**Kick-off memo: walk-behind vacuum glass lifting robot**

Hire fleets and glazing contractors need a battery machine that lets two people set heavy panes on outdoor sites where no crane can stand. One operator walks behind it, drives the pane to the opening and sets it.

What they ask for:

- **Load:** 600 kg with the glass held close to the machine, at any working height. Lighter panes may go further out: 200 kg with the glass 0.9 m ahead of the machine's front end.
- **Height:** the centre of a 600 kg pane to 2.7 m, and of a 300 kg pane to 3.0 m.
- **Handling:** pick panes standing or lying flat, set them upright, turn them between portrait and landscape, and swing them to the side. The last 40 mm sideways, each way, must not need driving.
- **Safety:** gripping to EN 13155. After any single fault in the vacuum supply the cups must still hold twice the rated load, and a power failure must not drop the glass. The machine must stop the operator before it tips, whatever the pane weighs.
- **Ground:** lawn, gravel and boards 1 m wide, so at most 950 mm over the running gear while travelling. With glass it works on firm, level ground. Without glass it climbs a 10 % ramp and travels at 4 km/h or more.
- **Transport:** on a trailer with a 3.0 m bed, glass frame fitted, and at most 1,100 kg.
- **Power:** 24 V, a working day per charge, charged overnight from a 230 V, 16 A site socket.
- **Weather:** rain and mud. Hire yards wash it and repair it themselves.

We plan 150 a year. The works cost should stay under 18,000 euros, bought units included. Processes and suppliers are open.

---

**What decides the design**

A 600 kg pane ahead of a narrow machine tries to tip it. With the boom drawn in, the glass is at worst 686 mm ahead of the front axle: 600 × 0.686 = 412 kg m. Three more cases matter: the pane high up, the pane swung aside, and one vacuum circuit lost.

**1. Hold the pane with weight behind the axle**

Front outriggers would carry the load, but they stand where the wall is and stop the machine travelling with glass. I use a 1,300 mm wheelbase and 14 steel plates of 23.2 kg on the tail. They weigh 325 kg and sit about 1.19 m behind the front axle, which gives 386 kg m. I estimate 630 kg m for the whole machine. Without the plates about 245 would be left, and the rated pane would tip it.

**2. Four tyres, not tracks**

Tracks press less on soft soil, but they tear a lawn when they skid round, and they need two drives. One 24 V, 1.5 kW transaxle drives two front wheels through a differential. The rear pair is steered by hand through ±90°. The front tyres measure 825 mm over their outsides. Rated torque gives 210 / 0.215 = 980 N of push, and peak torque gives 2,790 N. A 10 % ramp asks 932 N at 950 kg, plus rolling drag, so ramps run on peak torque.

**3. A boom that telescopes**

A fixed boom that reaches 3.0 m at 65° would make the machine about 3.26 m long with the boom level, too long for the trailer. Three nested S355 tubes give 600 mm of powered stroke and 450 mm pulled by hand and pinned. With the powered stroke out, the pane's centre reaches 1,140 + 2,030 sin 65° + 85 cos 65° = 3,016 mm. With the hand extension out as well it reaches 3.42 m.

The inner tube is 76.2 × 69.85 × 7.94. Under the rated pane, with the boom level and the hand extension in, it bends by 5.89 kN × 0.79 m = 4.7 kNm. On about 36 cm³ that is 130 MPa. With the extension out and the boom at 40° it is 5.89 × 1.09 = 6.4 kNm, or 179 MPa, half the yield of S355; the head's own weight has still to be added. The tubes slide on acetal pads. Shims behind the pads take up tube tolerance and later wear.

**4. Screws, not hydraulics**

Oil near new glass and façades is a risk, and a hydraulic pack adds hoses for the hire yard to look after. Electric actuators with load brakes hold without power.

- **Lift:** two of 24 kN. At 45° and full stroke the pane asks 5.89 × 1.80 = 10.6 kNm on an arm of 329 mm, or 16 kN each. With the boom's own weight and the hand extension I estimate up to 23 kN.
- **Telescope:** 16 kN. I estimate 14.2 kN with pad friction at full stroke, and 15.9 with the hand extension out.
- **Tilt:** 35 kN through a rocker and two links, which give the head 180°. An upright pane and the yoke ask about 2.7 kNm. On the least arm of 91 mm that is 30 kN.

**5. Power only where a hand can't do it**

Swing and rotation turn a balanced pane, so they are moved by hand and locked by spring plungers. That saves two drives and their cables, which serves the cost aim. Rotation runs on two 32009 taper rollers and stops after half a turn each way, before the hoses draw tight.

**6. The last millimetres sideways**

The whole frame slides ±50 mm on two 38.1 mm shafts across the front axle. A slide at the head would put more weight at the boom's tip. About 12.5 kN rests on the bushes. At a friction of 0.15 that takes 1.9 kN, and the actuator gives 4. The rear wheels are turned across first, so that they roll.

**7. Two vacuum circuits**

Each circuit has its own pump, check valve, tank and gauge, and feeds three 400 mm cups, two on a diagonal and one near the middle. At 70 kPa and a friction of 0.5 on dry glass one circuit holds 3 × 0.118 × 70 × 0.5 = 12.4 kN, 2.1 times the rated pane. With 285 mm cups in the middle it would hold 10.3 kN, only 1.75 times. The larger pair adds 4.5 kg at the head, under 1 % of what the actuators move. The cup holders are set in steps of 100 mm; in steps of 120, cups drawn right in would overlap by 28 mm. Wet glass grips worse, so glass and cups must be wiped dry before they meet. The pumps are fed ahead of the main contactor, so an emergency stop leaves them running. Releasing the glass takes two hands: one holds out a plunger while the other pulls the handle.

**8. Feel the tail grow light**

A load cell at the head would not know the boom's reach. I sense what matters, the weight on the rear wheels. The kingpin can slide 3 mm in its housing against a spring of 76.5 N/mm, preloaded by 16 mm (1,224 N). After 2 mm of travel, at 1,071 N, a switch opens and the drives stop. Only drawing in, and running back the last move, stay free. The rear tyres then still carry about 148 kg.

**9. Pane swung aside**

Folding arms widen the stance to about 1,400 mm from foot to foot. Each has a screw foot for standing. The rollers at its end hang under 20 mm above level ground and catch a lean while travelling. I estimate 4.5 kN on a foot, which bends the arm by 2.1 kNm at its hinge.

**10. Cables and hoses**

Steel pipes run along boom and nose. Hoses and the tilt cable cross the telescope in one drag chain. The telescope and tilt motor cables hang in free loops at the lift hinge, between a gland in the mast and a clip on the boom. Batteries, electrics and pumps sit low, under covers.

**Making, at 150 a year**

- Laser-cut plate and sawn tube in stock sizes, welded in jigs. Casting patterns and press tools would not pay back.
- Tail and mast head are welded and bored as small units before they join the frame, so their bores are true after welding.
- Turned bosses, hubs and kingpin. Pins of 42CrMo4.
- Powder coat on frame and boom. Zinc on the head, where parts slide and are adjusted.
- Bought: transaxle, wheels, actuators, bearings, cups, pumps, valves and drivers.

**Assembly**

1. Weld, bore and coat; press in the bushes.
2. Fit guide bosses loosely, then shafts, transaxle and carriers. Tighten the bosses once the shafts have lined them up. Add the front wheels.
3. Fit kingpin and tail spring, tiller, rear wheels and overload switch.
4. Hang the stabilisers.
5. Install vacuum units, electrics, batteries and covers.
6. Hang the counterweights before the boom is loaded.
7. Fit lift actuators and boom, then shim and slide in the inner sections.
8. Add linkage, fork and yoke, then run hoses and cables.
9. Test for leaks, and test the overload trip against the load chart.

For service, three deck hatches open the vacuum units, the one over the tanks only once the batteries and their box are out. The hood and battery lid come off with M5 screws.

**Check against the brief**

| Target | Verdict |
|---|---|
| 600 kg close in, any height | Not yet shown: (630 − 412) / 1.3 = 168 kg stays on the rear tyres, only 20 above the trip, and 630 is an estimate. Braking at 0.3 m/s² takes 600 × 1.23 × 0.3 / 9.81 / 1.3 = 17 kg for the pane alone. Two more tail plates on longer pegs would add 42 kg; trip margin to be tested |
| 200 kg, 0.9 m ahead | Met by estimate: about 260 kg at 1.05 m |
| 600 kg to 2.7 m | Height met: 3.02 m; the load waits on the first row |
| 300 kg to 3.0 m | Met: 3.42 m with the extension |
| Flat, upright, turned, aside | Upright, turned and aside met: tilt 180°, rotation ±180°, swing ±90°. Flat missed for heavy panes: with the powered stroke out their centre is only 0.63 m ahead of the front end, and that is already too far out for 600 kg. Missed too for panes on the floor: facing down, the cups stop about 0.16 m above it. The boom must drop about 4° further, on new mounts and with stronger lift actuators: 84° instead of 80° on the same stroke takes 23 × 84 / 80 = 24.2 kN. Heavy panes must be picked standing, which the buyer has yet to agree: flat and 2.4 m wide, 600 kg asks 600 × (1.2 + 0.23) = 858 kg m, and the six more tail plates that 1,100 kg allows give only 630 + 6 × 23.2 × 1.19 = 796 |
| 40 mm sideways | Met: 50 mm |
| Twice the load after a fault | Not yet shown on dry glass: 2.1 times is only 5 % over, at an assumed friction, and leaves out that the middle cup sits 252 mm off centre. If the full sum or the test falls short, the cups must grow. Missed on wet glass with a friction below 0.48, so it must be wiped, which the buyer has yet to accept for work in rain; the grip on dry and wet glass, and EN 13155, to be tested |
| Glass held without power | Missed: with the pumps stopped, leakage drops a raised pane in the end; the time is to be tested. A back-up battery must feed the pumps while hand cranks bring the pane in and down; its place, and how to crank both lift screws in step, have still to be worked out |
| Stop before tipping | To be tested forward and on a side slope; missed with the pane swung aside, as the swing lock doesn't wait for the feet |
| 950 mm over running gear | Met with the arms folded: 825 mm; swung out, they reach about 1.76 m |
| 4 km/h, 10 % ramp | Speed met: 5 km/h. Peak torque is enough for short ramps; long ones to be tested, and so is grip there and on lawn and gravel, with only 950 − 630 / 1.3 = 465 kg on the driven tyres |
| 3.0 m bed | Met: 2.68 m, boom level and drawn in |
| 1,100 kg | Met: about 950 kg, to be weighed |
| 24 V | Met |
| Day per charge, overnight charging | To be tested: 100 Ah, 15 A charger |
| Rain and washing | Missed for washing: the mains inlet is only IP44, against splashes, and must give way to an IP66/IP67 one before anyone hoses it; the rest to be tested |
| 18,000 euros | Not costed; hand-moved head, single drive and untooled parts serve it |

Open points and trade-offs:

- The tilt actuator is the least certain choice. A 35 kN unit may prove larger and heavier than the room I give it, so its data sheet comes before any order.
- Lift and telescope actuators run close to their ratings, at 23 of 24 kN and 15.9 of 16 kN, so both forces must be measured on the first machine, and stronger units fitted if either runs over.
- A slope sensor on the control board stops all but drawing in and running back the last move once the machine leans 2° with glass on the cups. With 600 kg at 3.02 m the common centre of gravity lies about 1.7 m up, so it shifts 1.7 × tan 2° = 0.06 m, and I estimate 0.18 m to the tipping line. That covers a pane held ahead. The stabilisers must be out before a pane is swung aside, and the swing lock must stay bolted until both feet bear. A contact in each foot, and a powered bolt with its cable across the telescope, have still to be worked out.
- If the control logic dies, the boom can still lower and draw in, but the logic no longer reads the overload switch, and lowering a steep boom carries the pane outward. A second contact of that switch then stops the lift drivers directly, over a core of their bus cable. They heed it only without the logic's enable, or the lift couldn't run back a move that tripped the switch. Drawing in stays free, and the operator must do it first.
- The lifting eye stands 480 mm along the boom from its pivot. With the boom level and drawn in, the centre of gravity lies 630 / 950 = 0.66 m behind the front axle, about 35 mm ahead of the eye, so I estimate that the machine hangs 3° nose down. At 280 mm it would be 12° to 22°. Further forward, the drawn-in nose would leave no room for the shackle.

**Not yet in the model that follows**

- Holds up release: back-up power, swing lock, picking flat panes, grip on wet glass, hose-proof mains inlet.

design.py (build123d, millimetres) builds the pieces and their assembly, and ends with product, the parts list, where each made piece names the folder of its shop programs. Its other words: bodies: what moves as one, the first standing still; joins: how the copies of a body hold; joints: a tree, each at 0 in the pose drawn; stops: copies that meet at the end of a range; loops: pins that close a linkage; followers: pushed along until they touch; rolls: how it runs on the floor; springs: their two ends; cables: drawn only; order: each copy with the way it comes from, and how far; show: about six seconds of the product at work; along: threaded on before the wire is fixed; pushed: stays until it is moved on; slings: cloth or cord fast to two bodies; carries: the load of its use; yearly: how many are made in a year; spec: the ratings, loads, sizes and flows of such a product; drives: what moves each axis; tools: tool points with their payload. Part 1 of 5:

FILE: design.py
"""Walk-behind vacuum glazing robot, 600 kg class, outdoor high-lift version.

x to the right, y forward, z up; the origin lies on the floor under the kingpin.
Places on the boom are (along, above), measured from its pivot.
"""

from collections import defaultdict
from contextlib import contextmanager
from functools import cache
from math import acos, asin, atan2, cos, degrees, dist, radians, sin, tan

from build123d import *


# Stock sheet and plate
T2, T3, T5, T6, T8, T10, T13, T16, T19 = 1.9, 3.04, 4.76, 6.35, 7.94, 9.53, 12.7, 15.88, 19.05
PRESS, RUN = 0.05, 0.06  # interference of pressed bushes, and their bore over size once pressed in
SLIP = 1  # room on each side of a cover that goes over another piece
EDGE_BREAK = 0.3  # the chamfer on long cut edges that a hand meets
G14 = 13.16  # G1/4 pipe thread, ISO 228
PITCH = {3: 0.5, 4: 0.7, 5: 0.8, 6: 1, 8: 1.25, 10: 1.5, 12: 1.75, G14: 1.337, 16: 2, 20: 2.5, 24: 3, 35: 1.5, 40: 1.5}

PAYLOAD = 600
LIFT, LIFT_LOW, LIFT_HIGH = 24, -15, 65
STEERED = -7
SHIFT = 50
TELESCOPE_OUT, TELESCOPE_STROKE, EXTENSION = 150, 600, 450

# Wheels: 8 inch rims, four M12 on a 100 circle
WHEEL_R, TYRE_W, TREAD_BLOCKS = 215, 165, 32
WHEELBASE, FRONT_X, REAR_X = 1300, 330, 125
HUB_D, HUB_FLANGE_D, HUB_FLANGE, WHEEL_PCD, RIM_DISC = 66, 125, 12, 100, 4
KEYWAY = (8, 18.3)  # DIN 6885 for a 30 shaft: width, and floor from the axis
REAR_HUB, FRONT_HUB = (-45, 25), (-60, 6)  # from the middle of the tyre
BALL_BEARING, BALL_PCD, BALL_D = (25, 52, 15), 39, 7.9  # 6205-2RS in the rear hubs: bore, outside and width, and its balls

# Belly of the frame
FLOOR_Z, DECK_Z, BELLY_X, BULKHEAD_Y = 130, 250, 190, 1045
BELLY_Z = FLOOR_Z + T10
RAIL_START, FLARE_START, FLARE_END = 343, 488, 593
HATCHES = {"pump": (625, 260, 130, (190, 150)), "filter": (798, 290, 46, (310, 36)), "tank": (935, 290, 164, (220, 184))}  # middle, width, length, screws
BELLY_SLOT = (0, 218, 108, 46)  # cable way through the bulkhead
DECK_HOLE = (0, 515)
PUMP_INTAKE, GUARD_L = (0, 47, 35.5), 12
PUMP_AT, TANK_AT, BLOCK_AT = (85, 625), (92, 935), (92, 798)

# Mast and tail
PIVOT, LEAN = (130, 1140), 16  # the steered tyres pass the mast and the counterweights by 20
MAST_W, MAST_D, MAST_WALL, MAST_TOP = 114.3, 152.4, 6.35, -50  # the nearest inch tube
GAUGE_AT, ELBOW_AT = (28, -185), (28, -135)
WINDOW_Z, COVER = -290, (115, 140)
ROOF_Z, ROOF = -295, (170, 130)
CHARGER_Z, INLET_Z, EARTH_Z = -460, -650, -725
FOOT_HOLE_D, LOOM_HOLE_D, SMALL_HOLE_D, FITTING = 68, 36, 13, (5, 30)  # a wall fitting: its length outside and inside
LOOM, ISOLATOR_HOLE, CHARGER_HOLE = (8, -215), (-30, -328), (24, -328)
GLAND_X, GLAND_Z, GLAND_L = -32, {"tilt": -178, "telescope": -212}, 25  # where the two motor cables leave the mast's front
GAUGE_HOLE, MAST_REAR_HOLE, MAST_FOOT_HOLE = -222, -400, -996
TAIL_H, TAIL_TOP, TAIL_END = 177.8, 665, -260
BRACKET_Z, BRACKET_BOLTS = 800, (30, -288)

# Counterweights
WEIGHTS, WEIGHT_X = 7, 90
REAR_PEG, FRONT_PEG_Z, PEG_HOLE = (-110, 587), -625, 22

# Side shift
GUIDES, GUIDE_D = ((1135, 195), (1378, 332)), 38.1
ARM_X, ARM_TIP, ARM_LOW, ARM_TOP = 138, 1470, 279, 385
GUIDE_END, GUIDE_BUSH = 158, (44.45, 35, 54, 3.1)  # the bush: outside, length, flange and its thickness
GUIDE_BOSS, GUIDE_PCD, GUIDE_FLOAT = (55, 101.6, 18), 80, 2  # body, flange and its thickness; its four screws; how far it can be set each way
CARRIER_X, CARRIER_NOSE = GUIDE_END + SHIFT + 3, 1520  # the actuator's end switches trip 3 short of the plates
LUG_REACH, SHIFT_Y, SHIFT_Z, SHIFT_PIN_X = 22, 1497, 335, 136
SHIFT_TUBE, SMALL = 238, 0.6  # its actuator is a smaller size of the same family
AXLE_BOLTS = 80
BUMPER_Y, BUMPER_BOLTS = 1532, ((1490, 180), (1490, 275))
MUDGUARD, MUDGUARD_W = ((1375, 463), (1104, 463, 190), (1062, 305)), 189

# Battery box and the electrics under the hood
BOX_W, BOX_D, BOX_H, BOX_Z = 726, 209, 272, DECK_Z + 25.4
BOX_Y = BULKHEAD_Y - BOX_D / 2
BOX_DRAINS = ((0, -60), (0, 60))  # they also vent the box
BOX_BOLTS, BOX_HOLE_Z, RAIL_WALL = (90, 345), 480, 3
CLINCH_HOLE, STRAP_GAP = 6.4, 4  # the strap squeezes its 5 mm pads to this gap
LID_Z, LID_SCREWS, LID_SCREW_Z = BOX_Z + T3 + BOX_H + 2.25 * T2, (-65, 65), 534
BATTERY, BATTERY_X = (330, 173, 220), 190.4
HOOD, HOOD_X = ((1046, 515), (1440, 515, 190), (1522, 390)), 156
HOOD_SCREWS = ((1075, 402), (1410, 402))
TRAY_Y, TRAY_Z = (1060, 1482), ARM_TOP + T5
TRAY_SLOT = (0, 1175, 116, 46)
CONTACTOR_AT, FUSE_AT, BLADES_AT, TRACTION_AT, HORN_AT = (-90, 1115), (90, 1115), (0, 1108), (88, 1275), (120, 1420)
DRIVERS_AT = [(-122 + 26 * k, 1262) for k in range(5)]
BUS_AT, STUD_L = {"plus": (-41, 1105), "minus": (45, 1105)}, 16
BUS_WAYS = [(s * 9, y) for y in (-20, -5, 5, 15, 25) for s in (-1, 1)]  # two large terminals, then eight small ones
BOARD, BOARD_HOLES, BOARD_Z = (160, 100), (148, 88), 9
SOCKETS = {"supply": (-60, -42), "pendant": (-45, -42), "tiller": (-24, -42), "overload": (8, -42), "bus": (22, -42), "traction bus": (36, -42),
           "left gauge": (50, -42), "right gauge": (66, -28), "coil": (-62, 42), "left vacuum": (-47, 42), "left pump": (-35, 42),
           "right vacuum": (-20, 42), "right pump": (-8, 42), "beacon": (16, 42), "horn": (46, 42)}  # pin 1 of each, on the board
CASE, CASE_AT, CASE_WALL, CASE_LID, CASE_SCREWS = (200, 120, 55), (-28, 1418), 4, 10, (186, 106)  # the board's sealed case
ENTRY_WINDOW, ENTRY_Z, ENTRY_PITCH = (150, 22), 28, 9  # in its rear wall
ENTRIES = {"coil": 4, "plus": 4, "minus": 4, "pendant": 6, "left vacuum": 5, "tiller": 9, "left pump": 5, "right vacuum": 5, "right pump": 5, "overload": 6,
           "beacon": 4, "bus": 4, "traction bus": 4, "left gauge": 4, "right gauge": 4, "horn": 4}  # each cable's diameter, from the left
EARS = {"contactor": 76, "fuse": 90, "blades": 56, "traction": 146, "horn": 66, "driver": 96, "pump": 112, "tank": 140, "block": 76,
        "charger": 204, "inlet": 80, "isolator": 74, "beacon": 62, "bus": 74, "case": 214}  # between the two screws of each unit

# Steering
HOUSING_D, HOUSING_Z = 82.55, (477, 675)
KINGPIN_BUSH = (40, 44, 24, 53, 2)  # bore, outside, length, flange and its thickness
TAIL_SPRING, FLOAT = (64, 7.938, 55), 3  # outside, wire, fitted length; the frame's rise on the kingpin
TAIL_PRELOAD = 16  # the spring's free length over its fitted one, which sets the overload trip
SPRING_TOP = HOUSING_Z[0] - KINGPIN_BUSH[4] - T5
KINGPIN_Z = (180, SPRING_TOP - TAIL_SPRING[2] - T5, 676, 706, 775)  # foot, spring seat, thread, tiller seat, top
TILLER_BOLT_Z, TILLER_END, TILLER_HEAD_Z, TILLER_GAP = 728, -422, 1012, 50.8
SWITCH_Z = 832
DISPLAY = (-135, 62)  # in the top of the tiller head
TILLER_KEYS, TILLER_KEY = [(s * 32, -74, 53) for s in (-1, 1)], (16, 34)

# Stabilisers
STAB_AT, STAB_SLOPE, STAB_TUBE, STAB_WALL = (235, 940, 180), 10, 50.8, 4.76
STAB_END, STAB_FOOT, STAB_GAP, LEAF_R, POST_D = 555, 470, 27, 80, 15.875
STAB_TAIL, ARM_BOSS_HOLE, ARM_BOSS_BEVEL = 30, 38, 6  # the arm's end behind its pin, and the boss that is welded through it
LATCH_AT, LATCH_SPRING, LATCH_SWING = (135, 42), 35, 12
ROLLER_D, ROLLER_W = 105, 40

# Boom: the nearest inch tubes
AXIS, MITRE = 150, 25
OUTER, OUTER_SPAN = (120.65, 114.3, 6.35), (-150, 1000)
MIDDLE, MIDDLE_SPAN = (95.25, 88.9, 5.9), (60, 1265)
INNER, INNER_SPAN, INNER_CORNER = (76.2, 69.85, 7.94), (70, 1345), 1.5  # hot-finished, with corners of 1.5 walls
BOOM_TOP = AXIS + OUTER[1] / 2
PAD, PAD_PEGS, PAD_BACK, REAR_PADS = (64, 64, 5), 36, 36, 105
SLIDE, LOCK_PAD_W, SLIDE_PEGS, SLIDE_BACK = (140, 52, 2.54), 56, 40, 75  # the pads of the hand extension: 9 MPa at their edges with the pane swung aside
# A shim lies behind every pad. The fitter measures the tubes and takes it from the gauges 0.3 to 1.9, to leave under 0.2 a side;
# a thicker one takes up wear. These two suit tubes of nominal size
PAD_SHIM, SLIDE_SHIM = 1.21, 0.91
COLLAR_W, LOCK_AT, KEEPER = 70, 1230, 40
LIFT_BASE, LIFT_PIN, LIFT_X, LIFT_TUBE = (735, 335), (450, 158), 120, 805
TELESCOPE_BASE, TELESCOPE_PIN, TELESCOPE_TUBE = (140, 50), (1150, 50), 805
TELESCOPE_CLEVIS, TELESCOPE_FOOT = 14, (45, 126)  # the rod's lugs: half their gap, and their seam under the middle boom, from the pin
TILT_BASE, TILT_TUBE, TILT_STOUTER = (735, 305), 534, 5  # the rear pin lies as far back as the closed actuator needs
STRAP_AT, STRAP_T, STRAP_W, STRAP_BEND, STRAP_BLOCK_W = 880, 3.175, 31.75, 8, 58
STRAP = [(s * (STRAP_BLOCK_W + STRAP_T) / 2, above) for s, above in ((-1, 92.5), (-1, 16.4), (1, 16.4), (1, 92.5))]
CLOSED = {"lift": 848, "telescope": 860, "tilt": 578, "shift": 275}  # shortest length of each actuator, pin to pin
STROKE = {"lift": 555, "telescope": TELESCOPE_STROKE, "tilt": 340, "shift": 2 * SHIFT}
EYE_W, CLEVIS = 25, 12.8  # actuator eyes; half the gap between their lugs
CROSSHEAD_W, CROSSHEAD_X = 70, 155
EYE_AT, CLAMPS_AT = 480, (90, 690)
VALVES_AT, VALVE_NOSE, VALVE_TAIL, VALVE_H, VALVE_SCREWS = -115, 25, 42, 49, ((-11, -25), (11, 15))
SENSE_PORT, SPOOL_Z, SPOOL_END, RELEASE_STROKE = (8, 12), 20, 37, 10  # the port on the cups' side: place and length
HANDLE_H, BALL_X, RELEASE_LOCK_AT = 20, 58, -52
PIPE_D, PIPE_WALL, PIPE_X, PIPE_BEND, CLAMP_H = 9.525, 1.2, 16, 20, 14.5
PIPE_LIFT = T16 + PIPE_D / 2  # room under each nut for the jaw of a spanner
PIPE_NUT, CONNECTOR_L, QUICK_L = (17, 15), 30, 62  # a 3/8 compression nut: flats and length; from the valve to its pipe; from a pipe to its hose
SPOOL_AXIS = BOOM_TOP + PIPE_LIFT + SPOOL_Z
NOSE_PIPES = ((1080, 303), (1192, 303), (1512, 133), (1512, 30))
NOSE_CLAMPS = ((1130, 303, 0), (1241, 277, -28), (1416, 184, -28))
CHAIN_X, CHAIN_W, CHAIN_H, CHAIN_WALL, CHAIN_PITCH = -82, 36, 24, 2, 30
CHAIN_LOW, CHAIN_HIGH = BOOM_TOP + T5 + CHAIN_H / 2, 336
CHAIN = ((690, CHAIN_LOW), (60, CHAIN_LOW, 55), (60, CHAIN_HIGH, 55), (935, CHAIN_HIGH))
PIPE_RETURNS = ((CHAIN_X + 10, 885, 812), (CHAIN_X - 20, 915, 845))  # where each pipe runs back to the chain: x, turn and end
CLIPS_AT, CLIP_X, CLIP_FOOT, CLIP_T, TILT_CABLE, TELESCOPE_CABLE = (400, 740), -44, 13, 1, 11, 10
CHEEK_SCREW, CHEEK_HEADING = (117, 12), 140  # two clips on one screw inside the left cheek, and the way the motor cables run through them
LOOP_X, LOOP_Y, LOOP_Z = -54, 220, -120  # their service loops bend about this point ahead of the mast
NOSE_CLIPS, NOSE_CLIP_Z = (1035, 1165), 338
HOLDER_X, HOLDER_Z, HOLDER_SPAN = 165, -52, (-205, 85)

# Head: places from the tilt pin
TILT_PIN, ROCKER_PIN, NOSE_R, NOSE_TAIL = (1580, 85), (1460, 80), 45, 700
NOSE_GAP, NOSE_BOSS_L = 82.3, 78.8  # the tilt actuator's housing lies between the plates
WEB_LEAN, WEB_SPAN, STRAP_CLEAR = 38, (47, 207), 6  # the box between the nose plates leans clear of the rocker
TIE_AT, TIE_SCREWS, HORN_TOP = NOSE_TAIL + 2, ((-24, -10), (24, -10)), 256  # the stop of the hand extension
ROCKER, ROCKER_W, LINK, LINK_W, CRANK, CRANK_ANGLE = 230, 65, 215, 45.5, 110, 63
SWING_Y, BOSS_D, BOSS_L, FORK_GAP, INDEX_R = 120, 57.15, 116, 60.4, 56
SECTOR_Z, SECTOR_HOLE, INDEX_HOLE = FORK_GAP - 0.9 - T13, 16.5, 12.4
DISC_Y, DISC_D, DISC_GAP, TURN_LOCK = 205, 180, 7, (61, -35)
FLANGE_Y = DISC_Y + T13 + DISC_GAP
TAPER = (45, 75, 20, 15.5)  # 32009: bore, outside, cone and cup widths
ROTATION_HUB, SPINDLE_SEAT, SPINDLE_NUT = (88.9, 54), 54, (40, 58, 11)  # the nut: thread, outside, width
DOWEL_D, DOWEL_L, DOWEL_OUT, DRIVER_R, STOP_R, TAB_W = 10, 16, 6, 54, 80, 28  # the rotation's end stop
LOCKS = {"swing lock": (24, 16, 12, 25.6, 15), "rotation lock": (20, 12, 18, 31, 15), "release lock": (16, 8, 9, 16.5, 8)}  # thread, pin, their lengths, stroke
UNLOCK = {name: sizes[4] for name, sizes in LOCKS.items()}
FLANGE_BOLTS = [(s * x, s * 48) for s in (-1, 1) for x in (-38, 9, 56)]  # between the index holes

# Yoke: the nearest inch tubes
BAR, BAR_L, UPRIGHT, UPRIGHT_L = 63.5, 1610, 50.8, 1010
BAR_WALL, UPRIGHT_WALL = 4.8, 3
BAR_SLEEVE, CUP_SLEEVE, SLEEVE_WALL = 73.025, 60.325, 4.3
BAR_Y = FLANGE_Y + T13 + T8 + BAR / 2
SLEEVE_PLAY = (BAR_SLEEVE - BAR) / 2 - SLEEVE_WALL
UPRIGHT_Y = BAR_Y + (BAR_SLEEVE + UPRIGHT) / 2 - SLEEVE_PLAY
UPRIGHT_X, CUP_Z, INNER_CUP_X = 705, 440, 252
CUP_D, CUP_H, CUP_PORT, GLASS_Y = 400, 42, 62, 424
STEM_BOSS_D, STEM_BOSS_L, SPRING_L, BOSS_BACK = 31.75, 50, 25, 14
MANIFOLD_X, OUTLET_PITCH, END_STOP = 140, 28, 20
SCREW_BOSS, HAND_SCREW_L = (17.462, 14), 20
CUP_STEP, DOG_D, DOG_HOLE = 100, 7, 7.2  # a sleeve is set where the dog point of its hand screw finds a hole; the cups clear each other in all of them


def polar(length, angle, start=(0, 0)):
    return start[0] + length * cos(radians(angle)), start[1] + length * sin(radians(angle))


def heading(a, b):
    return degrees(atan2(b[1] - a[1], b[0] - a[0]))


def mouth(end, height):
    """Where the mitred end of a boom section lies at that height."""
    return end - (height - AXIS) * tan(radians(MITRE))


def nose_web(height):
    """Where the back of the nose's web lies at that height."""
    return INNER_SPAN[1] - (height - AXIS) * tan(radians(WEB_LEAN))


def mast_y(z, face):
    """The mast's front (1) or rear (-1) face at that height."""
    return PIVOT[0] + (PIVOT[1] - z) * tan(radians(LEAN)) + face * MAST_D / 2 / cos(radians(LEAN))


# The tilt linkage closes where rocker and link meet
CRANK_PIN = polar(CRANK, CRANK_ANGLE - LIFT, TILT_PIN)
SPAN = dist(ROCKER_PIN, CRANK_PIN)
ROCKER_ANGLE = heading(ROCKER_PIN, CRANK_PIN) + degrees(acos((ROCKER**2 + SPAN**2 - LINK**2) / (2 * ROCKER * SPAN)))
ROCKER_TIP = polar(ROCKER, ROCKER_ANGLE, ROCKER_PIN)
FRONT_PEG = polar(FRONT_PEG_Z, 90 + LEAN, PIVOT)

# The flange's dowel meets the tab of the stop ring, and carries it on to a dowel in the disc: half a turn each way
RING_SWING, RING_REST = (degrees(asin((TAB_W + DOWEL_D) / 2 / r)) for r in (DRIVER_R, STOP_R))
STOP_DOWELS = [polar(STOP_R, 180 + s * (RING_SWING + RING_REST)) for s in (-1, 1)]

X, Y, Z = Vector(1, 0, 0), Vector(0, 1, 0), Vector(0, 0, 1)
SIDES = (-1, 1)
MAST = Pos(0, *PIVOT) * Rot(LEAN, 0, 0)
BOOM = Pos(0, *PIVOT) * Rot(LIFT, 0, 0)
HEAD = Pos((BOOM * Pos(0, *TILT_PIN)).position)
STEER = Rot(0, 0, STEERED)
STABS = [Pos(s * STAB_AT[0], *STAB_AT[1:]) * Rot(0, 0, 90 - 90 * s) * Rot(0, STAB_SLOPE, 0) for s in SIDES]
ON_BASE = (Align.CENTER, Align.CENTER, Align.MIN)
CUT = Mode.SUBTRACT


# ---------------------------------------------------------------- Sketches and features


def trace(corners, closed=True):
    """Lines through corners (u, v); a third number rounds that corner."""
    points, marks = [Vector(c[0], c[1]) for c in corners], []
    for k, (corner, here) in enumerate(zip(corners, points)):
        if len(corner) < 3 or not corner[2]:
            marks.append((here, None, here))
            continue
        back, on = (points[k - 1] - here).normalized(), (points[(k + 1) % len(points)] - here).normalized()
        half, r = acos(back.dot(on)) / 2, corner[2]
        marks.append((here + back * (r / tan(half)), here + (back + on).normalized() * (r / sin(half) - r), here + on * (r / tan(half))))
    edges = []
    for k, (start, middle, end) in enumerate(marks):
        if middle is not None:
            edges.append(Edge.make_three_point_arc(start, middle, end))
        following = marks[(k + 1) % len(marks)][0]
        if (closed or k < len(marks) - 1) and (following - end).length > 1e-5:
            edges.append(Edge.make_line(end, following))
    return Wire(edges)


def outline(*corners, mode=Mode.ADD):
    add(Face(trace(corners)), mode=mode)


def both_sides(*corners):
    """The right half of an outline, and its mirror image."""
    return [*corners, *((-c[0], *c[1:]) for c in corners[::-1] if c[0])]


def beside(corners, gap):
    """The same line, that far to its left."""
    points, moved = [Vector(c[0], c[1]) for c in corners], []
    ways = [(b - a).normalized() for a, b in zip(points, points[1:])]
    for corner, here, a, b in zip(corners, points, [ways[0], *ways], [*ways, ways[-1]]):
        spot = here + Z.cross(a + b) * (gap / (1 + a.dot(b)))
        moved.append((spot.X, spot.Y, *(r - gap * (1 if a.cross(b).Z > 0 else -1) for r in corner[2:])))
    return moved


def folded(thickness, *corners):
    """The section of a bent sheet round its middle line."""
    outline(*beside(corners, thickness / 2), *beside(corners, -thickness / 2)[::-1])


def channel(width, legs, thickness):
    """A bent U, by its outside sizes; negative legs hang down."""
    x, v, r = (width - thickness) / 2, thickness / 2 * (1 if legs > 0 else -1), 1.75 * thickness
    folded(thickness, (-x, legs), (-x, v, r), (x, v, r), (x, legs))


def box_section(width, height, wall, corner=2):
    RectangleRounded(width, height, corner * wall)
    RectangleRounded(width - 2 * wall, height - 2 * wall, (corner - 1) * wall, mode=CUT)


def holes(d, *centres):
    with Locations(*centres):
        Circle(d / 2, mode=CUT)


def slot(u, v, length, width):
    with Locations((u, v)):
        SlotOverall(length, width, mode=CUT)


def corners_of(width, height, middle=(0, 0)):
    return [(middle[0] + a * width / 2, middle[1] + b * height / 2) for a in SIDES for b in SIDES]


def ears(unit, middle=(0, 0), angle=90):
    """The two screw holes of a bought unit."""
    return [polar(s * EARS[unit] / 2, angle, middle) for s in SIDES]


def half_section(*corners):
    """The (radius, z) outline of a round piece."""
    return Plane.XZ * Face(trace(corners))


def ring_section(bore, outside, z0, z1, edge=0.5):
    a, b = bore / 2, outside / 2
    return half_section((a + edge, z0), (b - edge, z0), (b, z0 + edge), (b, z1 - edge), (b - edge, z1), (a + edge, z1), (a, z1 - edge), (a, z0 + edge))


def aim(at, z, x=None):
    """A place whose z axis points that way."""
    z = Vector(z)
    return Location(Plane(at, x_dir=x if x is not None else Y if abs(z.X) > 0.99 else X - z * (z.X / z.dot(z)), z_dir=z))


def rod(d, length, at=(0, 0, 0), way=Z, mode=Mode.ADD):
    with Locations(aim(at, way)):
        Cylinder(d / 2, length, align=ON_BASE, mode=mode)


def drill(d, depth, at, way):
    rod(d, depth, at, way, CUT)


def tap(d, depth, at, way):
    """A blind thread, with its deeper core hole and the drill's point."""
    core, bottom = round(d - PITCH[d] + 0.01, 1) / 2, depth + 3 * PITCH[d]
    hole = half_section((0, 0), (d / 2, 0), (d / 2, depth), (core, depth), (core, bottom), (0, bottom + 0.6 * core))
    revolve(aim(at, way) * hole, Axis(at, way), mode=CUT)


def block(width, length, height, at=(0, 0, 0), r=0, mode=Mode.ADD):
    corners = [(a * width / 2, b * length / 2, r) for a, b in ((-1, -1), (1, -1), (1, 1), (-1, 1))]
    extrude(Pos(at) * Face(trace(corners)), height, dir=Z, mode=mode)


def hexagon(flats, z0, z1, mode=Mode.ADD):
    extrude(Pos(0, 0, z0) * Face(trace([polar(flats / 3**0.5, 60 * k) for k in range(6)])), z1 - z0, dir=Z, mode=mode)


def dress_edges(part, thickness, size):
    """Chamfers the cut outline of a sheet on both faces; size 0 leaves the blank as it comes off the laser."""
    cut = ShapeList(face for face in part.faces() if 2 * face.area < thickness * face.outer_wire().length)
    if size:
        chamfer([edge for edge in cut.edges() if not edge.is_closed and abs(edge.length - thickness) > 0.01], size)


def saw_off(at, way):
    split(bisect_by=Plane(at, z_dir=way), keep=Keep.BOTTOM)


def side(x, y=0, z=0, angle=0):
    """The place of a plate drawn in side view, with its left face at x."""
    return aim((x, y, z), X) * Rot(0, 0, angle)


def pair(inner, thickness, *where):
    return [side(-inner - thickness, *where), side(inner, *where)]


def across(y, x=0, z=0):
    """The place of a plate drawn in rear view, with its front face at y."""
    return aim((x, y, z), -Y)


def outward(x, y, z):
    """A place on each side of the machine, with z pointing out."""
    return [aim((s * x, y, z), X * s) for s in SIDES]


def pad_places(section, along, lift=0, mitre=0):
    """The middle of a wear pad on each wall of a tube, z pointing out and x along its pegs."""
    x, z, slope = section[0] / 2 + lift, section[1] / 2 + lift, OUTER[1] / 2 * tan(radians(mitre))
    upright, level = (Vector(0, *polar(1, 90 + mitre)), X) if mitre else (Y, Y)
    return [*(aim((s * x, along, AXIS), X * s, upright) for s in SIDES), *(aim((0, along - s * slope, AXIS + s * z), Z * s, level) for s in SIDES)]


def pegs(places, pitch=PAD_PEGS):
    return [place * Pos(s * pitch / 2, 0) for place in places for s in SIDES]


def way_of(place, way=Z):
    return (place * Pos(way)).position - place.position


# ---------------------------------------------------------------- Frame


def belly_outline(start):
    neck, lip = MAST_W / 2 + T10, 6
    outline(*both_sides((neck + lip, start, 3), (neck + lip, FLARE_START - 3, 20), (BELLY_X + lip, FLARE_END - 3, 40), (BELLY_X + lip, BULKHEAD_Y)))


def hatch_screws(name):
    middle, *_, screws = HATCHES[name]
    return corners_of(*screws, (0, middle))


@cache
def make_floor():
    with BuildPart() as p:
        with BuildSketch():
            belly_outline(RAIL_START - 13)
            holes(12, (0, 400), (0, 740))  # drains
            for s in SIDES:
                holes(5, *ears("pump", (s * PUMP_AT[0], PUMP_AT[1])), *ears("tank", (s * TANK_AT[0], TANK_AT[1])))
                holes(5, *ears("block", (s * BLOCK_AT[0], BLOCK_AT[1]), 0))
        extrude(amount=T10)
    return p.part


@cache
def make_rail():
    neck, wide = (MAST_W + T10) / 2, BELLY_X - T10 / 2
    with BuildPart() as p:
        with BuildSketch():
            folded(T10, (neck, RAIL_START), (neck, FLARE_START, 28), (wide, FLARE_END, 28), (wide, BULKHEAD_Y))
        extrude(amount=(DECK_Z - T6 - BELLY_Z) / 2, both=True)
    return p.part


@cache
def make_deck():
    with BuildPart() as p:
        with BuildSketch():
            belly_outline(mast_y(DECK_Z - T6, 1))
            holes(25, DECK_HOLE)
            for name, (middle, width, length, _) in HATCHES.items():
                with Locations((0, middle)):
                    RectangleRounded(width, length, 8, mode=CUT)
                holes(5, *hatch_screws(name))
        extrude(amount=T6)
    return p.part


def hatch(name):
    middle, width, length, screws = HATCHES[name]
    with BuildPart() as p:
        with BuildSketch():
            RectangleRounded(max(width, screws[0]) + 18, max(length, screws[1]) + 18, 10)
            holes(5.5, *[(x, y - middle) for x, y in hatch_screws(name)])
        extrude(amount=T2)
    return p.part


def make_pump_hatch():
    return hatch("pump")


def make_filter_hatch():
    return hatch("filter")


def make_tank_hatch():
    return hatch("tank")


def make_bulkhead():
    with BuildPart() as p:
        with BuildSketch():
            outline(*both_sides((BELLY_X + 10, FLOOR_Z - 5, 6), (BELLY_X + 10, BOX_Z + 20, 6), (ARM_X + 26, ARM_TOP, 6)))
            slot(*BELLY_SLOT)
            holes(8, *[(s * BOX_BOLTS[0], BOX_BOLTS[1]) for s in SIDES])
        extrude(amount=T13)
    return p.part


def guide_screws(middle=(0, 0)):
    return [polar(GUIDE_PCD / 2, 45 + 90 * k, middle) for k in range(4)]


@cache
def make_axle_arm():
    """Reaches over the transaxle and carries the frame on the two guide shafts."""
    root = BULKHEAD_Y + T13
    with BuildPart() as p:
        with BuildSketch():
            outline((root, 140), (1188, 140, 25), (1215, ARM_LOW, 30), (ARM_TIP, ARM_LOW, 15), (ARM_TIP, ARM_TOP, 15), (root, ARM_TOP))
            for at in GUIDES:
                holes(GUIDE_BOSS[0] + 2 * GUIDE_FLOAT, at)
                holes(10, *guide_screws(at))
        extrude(amount=T16)
    return p.part


def boss(bore, outside, length):
    with BuildPart() as p:
        revolve(ring_section(bore, outside, 0, length), Axis.Z)
    return p.part


@cache
def make_guide_boss():
    """Bolted to the inner face of an axle arm. It floats in its holes until the shaft has lined it up."""
    bore, (body, rim, flange), end = GUIDE_BUSH[0] / 2, GUIDE_BOSS, GUIDE_END - GUIDE_BUSH[3] - ARM_X
    with BuildPart() as p:
        revolve(half_section((bore + 0.5, -flange), (rim / 2 - 1, -flange), (rim / 2, 1 - flange), (rim / 2, -0.5), (rim / 2 - 0.5, 0), (body / 2, 0),
                             (body / 2, end - 0.5), (body / 2 - 0.5, end), (bore + 0.5, end), (bore, end - 0.5), (bore, 0.5 - flange)), Axis.Z)
        for x, y in guide_screws():
            drill(10 + 2 * GUIDE_FLOAT, flange, (x, y, 0), -Z)
    return p.part


@cache
def make_pivot_boss():
    return boss(34, BOSS_D, BOSS_L)


def cover_screws():
    return corners_of(COVER[0] - 20, COVER[1] - 20, (0, WINDOW_Z))


def make_mast():
    front, wall = MAST_D / 2, MAST_WALL + 1
    with BuildPart() as p:
        with BuildSketch(Plane.XY.offset(MAST_TOP)):
            box_section(MAST_W, MAST_D, MAST_WALL)
        extrude(amount=-1100)
        saw_off((0, 0, (BELLY_Z - PIVOT[1]) / cos(radians(LEAN))), (0, *polar(-1, 90 - LEAN)))
        drill(FOOT_HOLE_D, wall, (0, front, MAST_FOOT_HOLE), -Y)
        drill(6, wall, (0, front, EARTH_Z), -Y)  # earth stud, masked from the coat
        drill(25, wall, (0, -front, MAST_REAR_HOLE), Y)
        drill(SMALL_HOLE_D, wall, (0, -front, GAUGE_HOLE), Y)
        for d, (x, z) in ((LOOM_HOLE_D, LOOM), (25, ISOLATOR_HOLE), (25, CHARGER_HOLE)):
            drill(d, wall, (x, front, z), -Y)
        for z in GLAND_Z.values():
            drill(20, wall, (GLAND_X, front, z), -Y)  # M20x1.5 for a cable gland, EN 60423
        for x, z in ears("charger", (0, CHARGER_Z)) + ears("inlet", (0, INLET_Z)):
            drill(5, wall, (x, front, z), -Y)
        for s in SIDES:
            drill(PEG_HOLE, wall, (s * MAST_W / 2, 0, FRONT_PEG_Z), X * -s)
            for d, (x, z) in ((20, GAUGE_AT), (20, ELBOW_AT), (6, BRACKET_BOLTS)):
                drill(d, wall, (s * x, -front, z), Y)
        drill(80, wall, (-MAST_W / 2, 0, WINDOW_Z), X)  # hand hole under the cover
        for y, z in cover_screws():
            drill(5, wall, (-MAST_W / 2, y, z), X)
    return p.part


def make_mast_cover():
    with BuildPart() as p:
        with BuildSketch():
            RectangleRounded(*COVER, 6)
            holes(5.5, *[(y, z - WINDOW_Z) for y, z in cover_screws()])
        extrude(amount=T2)
    return p.part


@cache
def make_mast_head():
    r = MAST_D / 2 - T5
    with BuildPart() as p:
        with BuildSketch():
            outline(*both_sides((r, MAST_TOP), (r, r, r)))
            holes(BOSS_D + 0.3, (0, 0))
        extrude(amount=T13)
    return p.part


def make_mast_cap():
    r = (MAST_D - T5) / 2
    with BuildPart() as p:
        with BuildSketch():
            folded(T5, *both_sides((r, MAST_TOP), (r, r, r)))
        extrude(amount=MAST_W / 2, both=True)
    return p.part


def make_tail_beam():
    middle = TAIL_TOP - TAIL_H / 2
    with BuildPart() as p:
        with BuildSketch(Plane.XZ.offset(-TAIL_END)):
            box_section(MAST_W, TAIL_H, MAST_WALL)
        extrude(amount=-520)
        saw_off((0, mast_y(middle, -1), 0), (0, *polar(1, LEAN)))
        drill(HOUSING_D + 0.25, TAIL_H, (0, 0, -TAIL_H / 2), Z)
        drill(PEG_HOLE, MAST_W, (-MAST_W / 2, REAR_PEG[0], REAR_PEG[1] - middle), X)
    return p.part


def make_tail_plate():
    with BuildPart() as p:
        with BuildSketch():
            outline(*both_sides((60, -181, 10), (60, 30, 60), (42, 108, 42)))
            holes(52, (0, 60))  # lifting eye
        extrude(amount=T10)
    return p.part


@cache
def make_weight_peg():
    collar, pilot = WEIGHT_X - MAST_W / 2, PEG_HOLE / 2 - 0.1
    end = collar + WEIGHTS * T19 - 1
    with BuildPart() as p:
        revolve(half_section((0, -6), (pilot - 0.5, -6), (pilot, -5.5), (pilot, 0), (21.5, 0), (22, 0.5), (22, collar - 0.5), (21.5, collar),
                             (15, collar), (15, end - 2), (13, end), (0, end)), Axis.Z)
        tap(12, 30, (0, 0, end), -Z)
    return p.part


@cache
def make_counterweight():
    with BuildPart() as p:
        with BuildSketch():
            outline((-250, 456, 12), (203, 456, 110), (300, 262, 12), (445, 262, 12), (337, TAIL_TOP, 12), (-250, TAIL_TOP, 12))
            holes(31, REAR_PEG, FRONT_PEG)
            slot(90, 628, 150, 34)  # hand hold
        extrude(amount=T19)
    return p.part


def square_tube(size, wall, length):
    with BuildPart() as p:
        with BuildSketch():
            box_section(size, size, wall)
        extrude(amount=length / 2, both=True)
    return p.part


def make_lift_beam():
    with BuildPart() as p:
        add(square_tube(50.8, 6.35, 2 * (BELLY_X - T3)))
        chamfer([edge for end in p.faces().filter_by(Plane.XY) for edge in end.outer_wire().edges()], EDGE_BREAK)
    return p.part


@cache
def make_beam_cap():
    with BuildPart() as p:
        block(47, 47, T3, r=10)
        drill(4, T3, (0, -12, 0), Z)  # vent
    return p.part


@cache
def make_box_rail():
    return square_tube(BOX_Z - DECK_Z, RAIL_WALL, BOX_D - 25)


def lug(width, reach, hole, thickness):
    with BuildPart() as p:
        with BuildSketch():
            outline(*both_sides((width / 2, -reach), (width / 2, width / 2, width / 2)))
            holes(hole, (0, 0))
        extrude(amount=thickness)
    return p.part


@cache
def make_lift_lug():
    return lug(46, LIFT_BASE[1] - DECK_Z - 50.8, 20, T10)


@cache
def make_shift_lug():
    return lug(34, LUG_REACH, 12, T8)


@cache
def make_arm_lug():
    """Hooks round the tip of the right axle arm, and is welded to its end and its inner face."""
    inner, outer, tip = ARM_X - SHIFT_PIN_X, ARM_X + T16 - SHIFT_PIN_X, ARM_TIP - SHIFT_Y
    with BuildPart() as p:
        with BuildSketch():
            outline((outer, tip), (outer, 17, 16), (-18, 17, 16), (-18, tip - 34, 5), (inner, tip - 34), (inner, tip))
            holes(12, (0, 0))
        extrude(amount=T8)
    return p.part


def roof_units():
    return {"isolator": (-32, 66), "beacon": (58, 66)}


def make_charger_roof():
    with BuildPart() as p:
        with BuildSketch(Plane.XZ):
            channel(ROOF[0], -30, T5)
        extrude(amount=-ROOF[1])
        for name, middle in roof_units().items():
            drill(26 if name == "isolator" else SMALL_HOLE_D, T5, (*middle, 0), -Z)
            for x, y in ears(name, middle):
                drill(4, T5, (x, y, 0), -Z)
    return p.part


# ---------------------------------------------------------------- Battery box, tray and hood


def make_box_wall():
    """The back and both ends, in one bent sheet."""
    with BuildPart() as p:
        with BuildSketch():
            channel(BOX_W, BOX_D - T3, T3)
        extrude(amount=BOX_H)
        for y in LID_SCREWS:
            drill(CLINCH_HOLE, BOX_W, (-BOX_W / 2, BOX_D / 2 + y, LID_SCREW_Z - BOX_Z - T3), X)
    return p.part


def make_box_floor():
    with BuildPart() as p:
        with BuildSketch():
            outline(*both_sides((BOX_W / 2, -BOX_D / 2, 7), (BOX_W / 2, BOX_D / 2, 1)))
            holes(8, *BOX_DRAINS)
        extrude(amount=T3)
    return p.part


def make_box_front():
    with BuildPart() as p:
        with BuildSketch():
            outline(*both_sides((BOX_W / 2, BOX_Z + T3), (BOX_W / 2, BOX_Z + T3 + BOX_H)))
            holes(9, *[(s * BOX_BOLTS[0], BOX_BOLTS[1]) for s in SIDES])
            holes(25, *[(s * BOX_BOLTS[0], BOX_HOLE_Z) for s in SIDES])
            for s in SIDES:
                slot(s * 260, LID_SCREW_Z + 6, 120, 6)  # lets the charging gas out
        extrude(amount=T3)
    return p.part


def make_box_lid(edge=EDGE_BREAK):
    """A pan with a skirt at the back and at both ends."""
    width, depth, bend, skirt = BOX_W + 2 * (T2 + SLIP), BOX_D + T2 + SLIP, 2.25 * T2, 30
    with BuildPart() as p:
        with BuildSketch(Plane.XZ):
            channel(width, -skirt, T2)
        extrude(amount=depth - bend - 1)
        with BuildSketch(Plane.YZ):
            folded(T2, (0, -T2 / 2), (T2 / 2 - depth, -T2 / 2, 1.75 * T2), (T2 / 2 - depth, -skirt))
        extrude(amount=width / 2 - bend - 1, both=True)
        for y in LID_SCREWS:
            drill(5.5, width, (-width / 2, y - BOX_D / 2, LID_SCREW_Z - LID_Z), X)
        dress_edges(p.part, T2, edge)
    return p.part


def make_battery_post():
    height = BATTERY[2] + STRAP_GAP
    with BuildPart() as p:
        block(50.8, 19.05, height)
        tap(8, 20, (0, 0, height), -Z)
    return p.part


def make_battery_strap():
    with BuildPart() as p:
        block(160, 40, T5, r=6)
        drill(9, T5, (0, 0, 0), Z)
    return p.part


def tray_screws():
    units = [("contactor", CONTACTOR_AT), ("fuse", FUSE_AT), ("blades", BLADES_AT), ("traction", TRACTION_AT), ("horn", HORN_AT)]
    units += [("driver", at) for at in DRIVERS_AT] + [("bus", at) for at in BUS_AT.values()]
    return [spot for name, at in units for spot in ears(name, at)] + ears("case", CASE_AT, 0)


def make_tray():
    with BuildPart() as p:
        with BuildSketch(Plane.XZ.offset(-TRAY_Y[0])):
            channel(2 * (HOOD_X - T2 - SLIP), 32, T5)
        extrude(amount=TRAY_Y[0] - TRAY_Y[1])
        with BuildSketch():
            with Locations(TRAY_SLOT[:2]):
                SlotOverall(*TRAY_SLOT[2:])
            with Locations(*tray_screws()):
                Circle(4 / 2)
        extrude(amount=T5, mode=CUT)
        for y, z in HOOD_SCREWS:
            drill(5, 2 * HOOD_X, (-HOOD_X, y, z - ARM_TOP), X)
    return p.part


def make_hood(edge=EDGE_BREAK):
    with BuildPart() as p:
        with BuildSketch():
            folded(T2, *HOOD)
        extrude(amount=HOOD_X, both=True)
        dress_edges(p.part, T2, edge)
    return p.part


@cache
def make_hood_side(edge=EDGE_BREAK):
    seam = beside(HOOD, -T2 / 2)
    with BuildPart() as p:
        with BuildSketch():
            outline(*seam, (seam[0][0], seam[-1][1]))
            holes(5.5, *HOOD_SCREWS)
            for k in range(3):
                slot(1230, 432 + 12 * k, 140, 5)  # vents
        extrude(amount=T2)
        dress_edges(p.part, T2, edge)
    return p.part


def make_hood_floor(edge=EDGE_BREAK):
    """Shuts the hood's nose ahead of the tray against the spray of the tyres."""
    (y0, z0, *_), (y1, z1) = beside(HOOD, -T2 / 2)[-2:]
    start, end = TRAY_Y[1] + SLIP, y1 - T2 * (y1 - y0) / (z0 - z1)
    with BuildPart() as p:
        block(2 * (HOOD_X - T2), end - start, T2, (0, (start + end) / 2, z1))
        dress_edges(p.part, T2, edge)
    return p.part


def make_control_board():
    with BuildPart() as p:
        with BuildSketch():
            Rectangle(*BOARD)
            holes(3.2, *corners_of(*BOARD_HOLES))
        extrude(amount=1.6)
    return p.part


# ---------------------------------------------------------------- Front axle carrier


@cache
def make_carrier_plate():
    axle = (WHEELBASE, WHEEL_R)
    with BuildPart() as p:
        with BuildSketch():
            outline(*beside(MUDGUARD, T3 / 2), (1100, 150, 20), (CARRIER_NOSE, 150, 8), (CARRIER_NOSE, 365, 30))
            holes(60.3, axle)
            holes(11, *corners_of(AXLE_BOLTS, AXLE_BOLTS, axle))
            holes(25, *GUIDES)
            holes(8, *BUMPER_BOLTS)
            holes(16, HOOD_SCREWS[1])  # for the driver
        extrude(amount=T13)
    return p.part


@cache
def make_mudguard(edge=EDGE_BREAK):
    with BuildPart() as p:
        with BuildSketch():
            folded(T3, *MUDGUARD)
        extrude(amount=MUDGUARD_W)
        dress_edges(p.part, T3, edge)
    return p.part


def make_bumper():
    width = 2 * (CARRIER_X + T13 + SLIP + T3)
    with BuildPart() as p:
        with BuildSketch(Plane.XY.offset(150)):
            channel(width, -62, T3)
        extrude(amount=200)
        for y, z in BUMPER_BOLTS:
            drill(9, width, (-width / 2, y - BUMPER_Y, z), X)
    return p.part


@cache
def make_guide_shaft():
    r, end = GUIDE_D / 2, CARRIER_X + 12.4
    half = [(r, CARRIER_X - 1), (r - 1, CARRIER_X), (12.48, CARRIER_X), (12.48, end - 1), (11.5, end), (0, end)]
    with BuildPart() as p:
        revolve(half_section(*half, *[(a, -z) for a, z in half[::-1]]), Axis.Z)
        for s in SIDES:
            tap(12, 30, (0, 0, s * end), Z * -s)
    return p.part


def hub_outside(start, end):
    r, rim, face = HUB_D / 2, HUB_FLANGE_D / 2, -RIM_DISC
    back = face - HUB_FLANGE
    return [(r - 1, start), (r, start + 1), (r, back), (rim - 1, back), (rim, back + 1), (rim, face - 1), (rim - 1, face), (r, face), (r, end - 1), (r - 1, end)]


def wheel_bolts():
    return [polar(WHEEL_PCD / 2, 45 + 90 * k) for k in range(4)]


@cache
def make_front_hub():
    start, end = FRONT_HUB
    with BuildPart() as p:
        revolve(half_section(*hub_outside(start, end), (15.5, end), (15, end - 0.5), (15, start + 0.5), (15.5, start)), Axis.Z)
        block(KEYWAY[1], KEYWAY[0], end - start, (KEYWAY[1] / 2, 0, start), mode=CUT)
        for x, y in wheel_bolts():
            drill(12, HUB_FLANGE, (x, y, -RIM_DISC), -Z)
    return p.part


@cache
def make_rear_hub():
    (start, end), seat = REAR_HUB, 51.985 / 2
    with BuildPart() as p:  # a seat for a 6205 bearing at each end
        revolve(half_section(*hub_outside(start, end), (26.5, end), (seat, end - 0.5), (seat, end - 15), (23, end - 15),
                             (23, start + 15), (seat, start + 15), (seat, start + 0.5), (26.5, start)), Axis.Z)
        for x, y in wheel_bolts():
            drill(12, HUB_FLANGE, (x, y, -RIM_DISC), -Z)
    return p.part


# ---------------------------------------------------------------- Steering


def make_steering_housing():
    with BuildPart() as p:  # one bore right through, for a flanged bush at each end
        revolve(ring_section(KINGPIN_BUSH[1], HOUSING_D, *HOUSING_Z), Axis.Z)
    return p.part

def make_kingpin():
    foot, seat, thread, tiller, top = KINGPIN_Z
    with BuildPart() as p:
        revolve(half_section((0, foot), (24.4, foot), (25.4, foot + 1), (25.4, seat - 0.5), (24.9, seat),
                             (23.8, seat), (23.8, SPRING_TOP - 0.5), (23.3, SPRING_TOP), (19.985, SPRING_TOP), (19.985, thread - 1), (19, thread),
                             (16.3, thread), (16.3, thread + 4), (17.5, thread + 4), (17.5, tiller - 1), (16.5, tiller),
                             (14.98, tiller), (14.98, top - 1), (14, top), (0, top)), Axis.Z)
        tap(12, 24, (0, 0, top), -Z)
        drill(32, 60, (-30, 0, WHEEL_R), X)
        drill(10.2, 60, (-30, 0, TILLER_BOLT_Z), X)
    return p.part


def make_tail_spring():
    outside, wire, length = TAIL_SPRING
    with BuildPart() as p:
        rod(outside, length)
        drill(outside - 2 * wire, length, (0, 0, 0), Z)
    return p.part


def spring_washer(bore):
    with BuildPart() as p:
        with BuildSketch():
            Circle(TAIL_SPRING[0] / 2 + 3)
            holes(bore, (0, 0))
        extrude(amount=T5)
    return p.part


def make_spring_seat():
    return spring_washer(48)


def make_spring_plate():
    return spring_washer(40.4)


@cache
def make_steering_stop():
    with BuildPart() as p:
        with BuildSketch():
            outline((0, 0), (44, 0), (18, 56, 6), (0, 56, 2))
        extrude(amount=T10)
    return p.part


def make_rear_axle():
    shoulder, thread = REAR_X + REAR_HUB[0], REAR_X + REAR_HUB[1] + 3
    half = [(15.875, shoulder), (12.49, shoulder), (12.49, thread - 1), (11.5, thread), (8.2, thread), (8.2, thread + 5), (10, thread + 5),
            (10, thread + 31), (8, thread + 33), (0, thread + 33)]
    with BuildPart() as p:
        revolve(half_section(*half, *[(r, -z) for r, z in half[::-1]]), Axis.Z)
    return p.part


@cache
def make_hub_spacer():
    return boss(25.2, 31.75, REAR_HUB[1] - REAR_HUB[0] - 30)


@cache
def make_hub_collar():
    return boss(25.2, 31.75, 9)


def make_tiller_boss():
    with BuildPart() as p:
        revolve(ring_section(30, TILLER_GAP, 0, 52), Axis.Z)
        drill(10.3, 60, (-30, 0, TILLER_BOLT_Z - KINGPIN_Z[3]), X)
    return p.part


@cache
def make_tiller_plate(edge=EDGE_BREAK):
    low = KINGPIN_Z[3]
    with BuildPart() as p:
        with BuildSketch():
            outline((36, low, 3), (36, low + 52, 3), (-150, low + 52, 100), (-305, 1040, 130), (TILLER_END, 1040),
                    (TILLER_END, 984), (-354, 984, 90), (-205, low, 140))
            holes(10.5, (0, TILLER_BOLT_Z))
        extrude(amount=T8)
        dress_edges(p.part, T8, edge)
    return p.part


def make_tiller_flange():
    with BuildPart() as p:
        with BuildSketch():
            RectangleRounded(80, 76, 8)
            holes(9, (0, -22), (0, 22))
            holes(14, (0, 0))
        extrude(amount=T8)
    return p.part


def make_switch_bracket():
    """Bolted to the back of the mast, over the kingpin."""
    low = BRACKET_Z + T5 / 2
    back = mast_y(low, -1) - T5 / 2 / cos(radians(LEAN))
    with BuildPart() as p:
        with BuildSketch(Plane.YZ):
            folded(T5, (-45, low), (back, low, 1.75 * T5), polar(58, 90 + LEAN, (back, low)))
        extrude(amount=44, both=True)
        drill(26, T5, (0, 0, BRACKET_Z), Z)
        for s in SIDES:
            drill(6.6, T5 + 1, (MAST * Pos(s * BRACKET_BOLTS[0], -MAST_D / 2, BRACKET_BOLTS[1])).position, way_of(MAST, -Y))
    return p.part


def make_switch_plate():
    with BuildPart() as p:
        with BuildSketch():
            outline(*both_sides((22, BRACKET_Z + T5), (22, SWITCH_Z + 80, 4)))
            holes(5, *[(s * 12, SWITCH_Z + 62) for s in SIDES])
        extrude(amount=T6)
    return p.part


def make_switch_gusset():
    low, plate, rib = BRACKET_Z + T5, 20 + T6, BRACKET_Z + 40
    flange = lambda z: mast_y(z, -1) - T5 / cos(radians(LEAN))
    with BuildPart() as p:
        with BuildSketch():
            outline((plate, low), (flange(low) - 12, low), (flange(low + 12), low + 12), (flange(rib), rib), (plate + 10, rib, 30), (plate + 10, SWITCH_Z + 50, 4), (plate, SWITCH_Z + 50))
        extrude(amount=T6)
    return p.part


# ---------------------------------------------------------------- Stabilisers


def leaf_outline(underside):
    """One leaf of the slanted hinge, from the side of the belly."""
    root = (BELLY_X - STAB_AT[0] - underside * sin(radians(STAB_SLOPE))) / cos(radians(STAB_SLOPE))
    outline((root, -LEAF_R), (LEAF_R, -LEAF_R, LEAF_R), (LEAF_R, LEAF_R, LEAF_R), (root, LEAF_R))
    holes(20, (0, 0))


@cache
def make_upper_leaf():
    with BuildPart() as p:
        with BuildSketch():
            leaf_outline(STAB_GAP)
            with PolarLocations(LEAF_R, 3, -90, 270):
                Rectangle(36, T13 + 1.6, mode=CUT)  # notches for out and for folded
        extrude(amount=T8)
    return p.part


@cache
def make_lower_leaf():
    with BuildPart() as p:
        with BuildSketch():
            leaf_outline(-STAB_GAP - T8)
        extrude(amount=T8)
    return p.part


FOOT = Pos(STAB_FOOT, 0, 0) * Rot(0, -STAB_SLOPE, 0)


@cache
def make_stabiliser_arm():
    with BuildPart() as p:
        with BuildSketch(Plane.YZ.offset(-STAB_TAIL)):
            box_section(STAB_TUBE, STAB_TUBE, STAB_WALL)
        extrude(amount=STAB_END + STAB_TAIL)
        drill(ARM_BOSS_HOLE, 60, (0, 0, -30), Z)
        drill(5, 10, (LATCH_AT[0] + LATCH_SPRING, 0, STAB_TUBE / 2), -Z)
        drill(25, 80, (FOOT * Pos(0, 0, -40)).position, way_of(FOOT))
    return p.part


@cache
def make_arm_boss():
    """Its ends are bevelled for a weld through the whole wall of the arm, which is dressed flush."""
    with BuildPart() as p:
        rod(ARM_BOSS_HOLE - 0.2, 2 * STAB_GAP - 0.8)
        chamfer(p.edges().filter_by(GeomType.CIRCLE), ARM_BOSS_BEVEL)
        drill(20, 2 * STAB_GAP, (0, 0, 0), Z)
        chamfer(p.edges().filter_by(GeomType.CIRCLE).group_by(SortBy.RADIUS)[0], 0.5)
    return p.part


@cache
def make_foot_nut():
    with BuildPart() as p:
        revolve(half_section((8, 0), (11.9, 0), (12.4, 0.5), (12.4, 65.5), (11.9, 66), (8, 66)), Axis.Z)
        drill(17, 30, (0, 0, 0), Z)
    return p.part


@cache
def make_arm_end():
    with BuildPart() as p:
        block(STAB_TUBE, STAB_TUBE, T10, r=9)
        drill(20.3, T10, (0, 0, 0), Z)
    return p.part


@cache
def make_roller_axle():
    end = T10 + 2 * ROLLER_W + 1
    with BuildPart() as p:
        revolve(half_section((0, -10), (9, -10), (10, -9), (10, end - 0.5), (9.5, end), (0, end)), Axis.Z)
        tap(8, 20, (0, 0, end), -Z)
    return p.part


@cache
def make_roller():
    r = ROLLER_D / 2
    with BuildPart() as p:
        revolve(half_section((10.65, 0), (r, 0, 6), (r, ROLLER_W, 6), (10.65, ROLLER_W), (10.15, ROLLER_W - 0.5), (10.15, 0.5)), Axis.Z)
    return p.part


@cache
def make_latch():
    """Its nose drops into a notch of the upper leaf; a toe on its tail lifts it out."""
    low, tail = STAB_TUBE / 2 - LATCH_AT[1], 80
    heel = (low + tail * sin(radians(LATCH_SWING))) / cos(radians(LATCH_SWING))
    with BuildPart() as p:
        with BuildSketch():
            outline((-69, low), (-56, low), (-50, -6, 4), (-22, -6, 5), (0, -18, 16), (20, 3, 3), (60, 3, 5), (66, heel), (tail, heel),
                    (tail, 18, 4), (-40, 18, 20), (-69, 6, 4))
            holes(12.1, (0, 0))
        extrude(amount=T13)
    return p.part


@cache
def make_latch_lug():
    return lug(36, LATCH_AT[1] - STAB_TUBE / 2, 12, T13)


@cache
def make_latch_spring():
    length = LATCH_AT[1] + 3 - STAB_TUBE / 2
    with BuildPart() as p:
        rod(12, length)
        drill(9.6, length, (0, 0, 0), Z)
    return p.part


@cache
def make_stop_post():
    with BuildPart() as p:
        rod(POST_D, 2 * STAB_GAP)
    return p.part


# ---------------------------------------------------------------- Boom


def boom_tube(section, span, mitre, corner=2):
    with BuildPart() as p:
        with BuildSketch(Plane.XZ.offset(-span[0])):
            with Locations((0, AXIS)):
                box_section(*section, corner)
        extrude(amount=span[0] - span[1] - 50)
        saw_off((0, span[1], AXIS), (0, *polar(1, mitre)))
    return p.part


def front_pads(lift=0):
    return pad_places(OUTER, OUTER_SPAN[1] - PAD_BACK, lift, MITRE)


def mouth_pads(lift=0):
    """In the mouth of the middle boom: one round each end of the lock pin, one below and one above."""
    level = [aim((0, mouth(MIDDLE_SPAN[1], AXIS + s * MIDDLE[1] / 2) - SLIDE_BACK, AXIS + s * (MIDDLE[1] / 2 + lift)), Z * s, Y) for s in SIDES]
    return pad_places(MIDDLE, LOCK_AT, lift, MITRE)[:2] + level


def tail_pads(lift=0):
    return pad_places(INNER, INNER_SPAN[0] + SLIDE_BACK, lift)
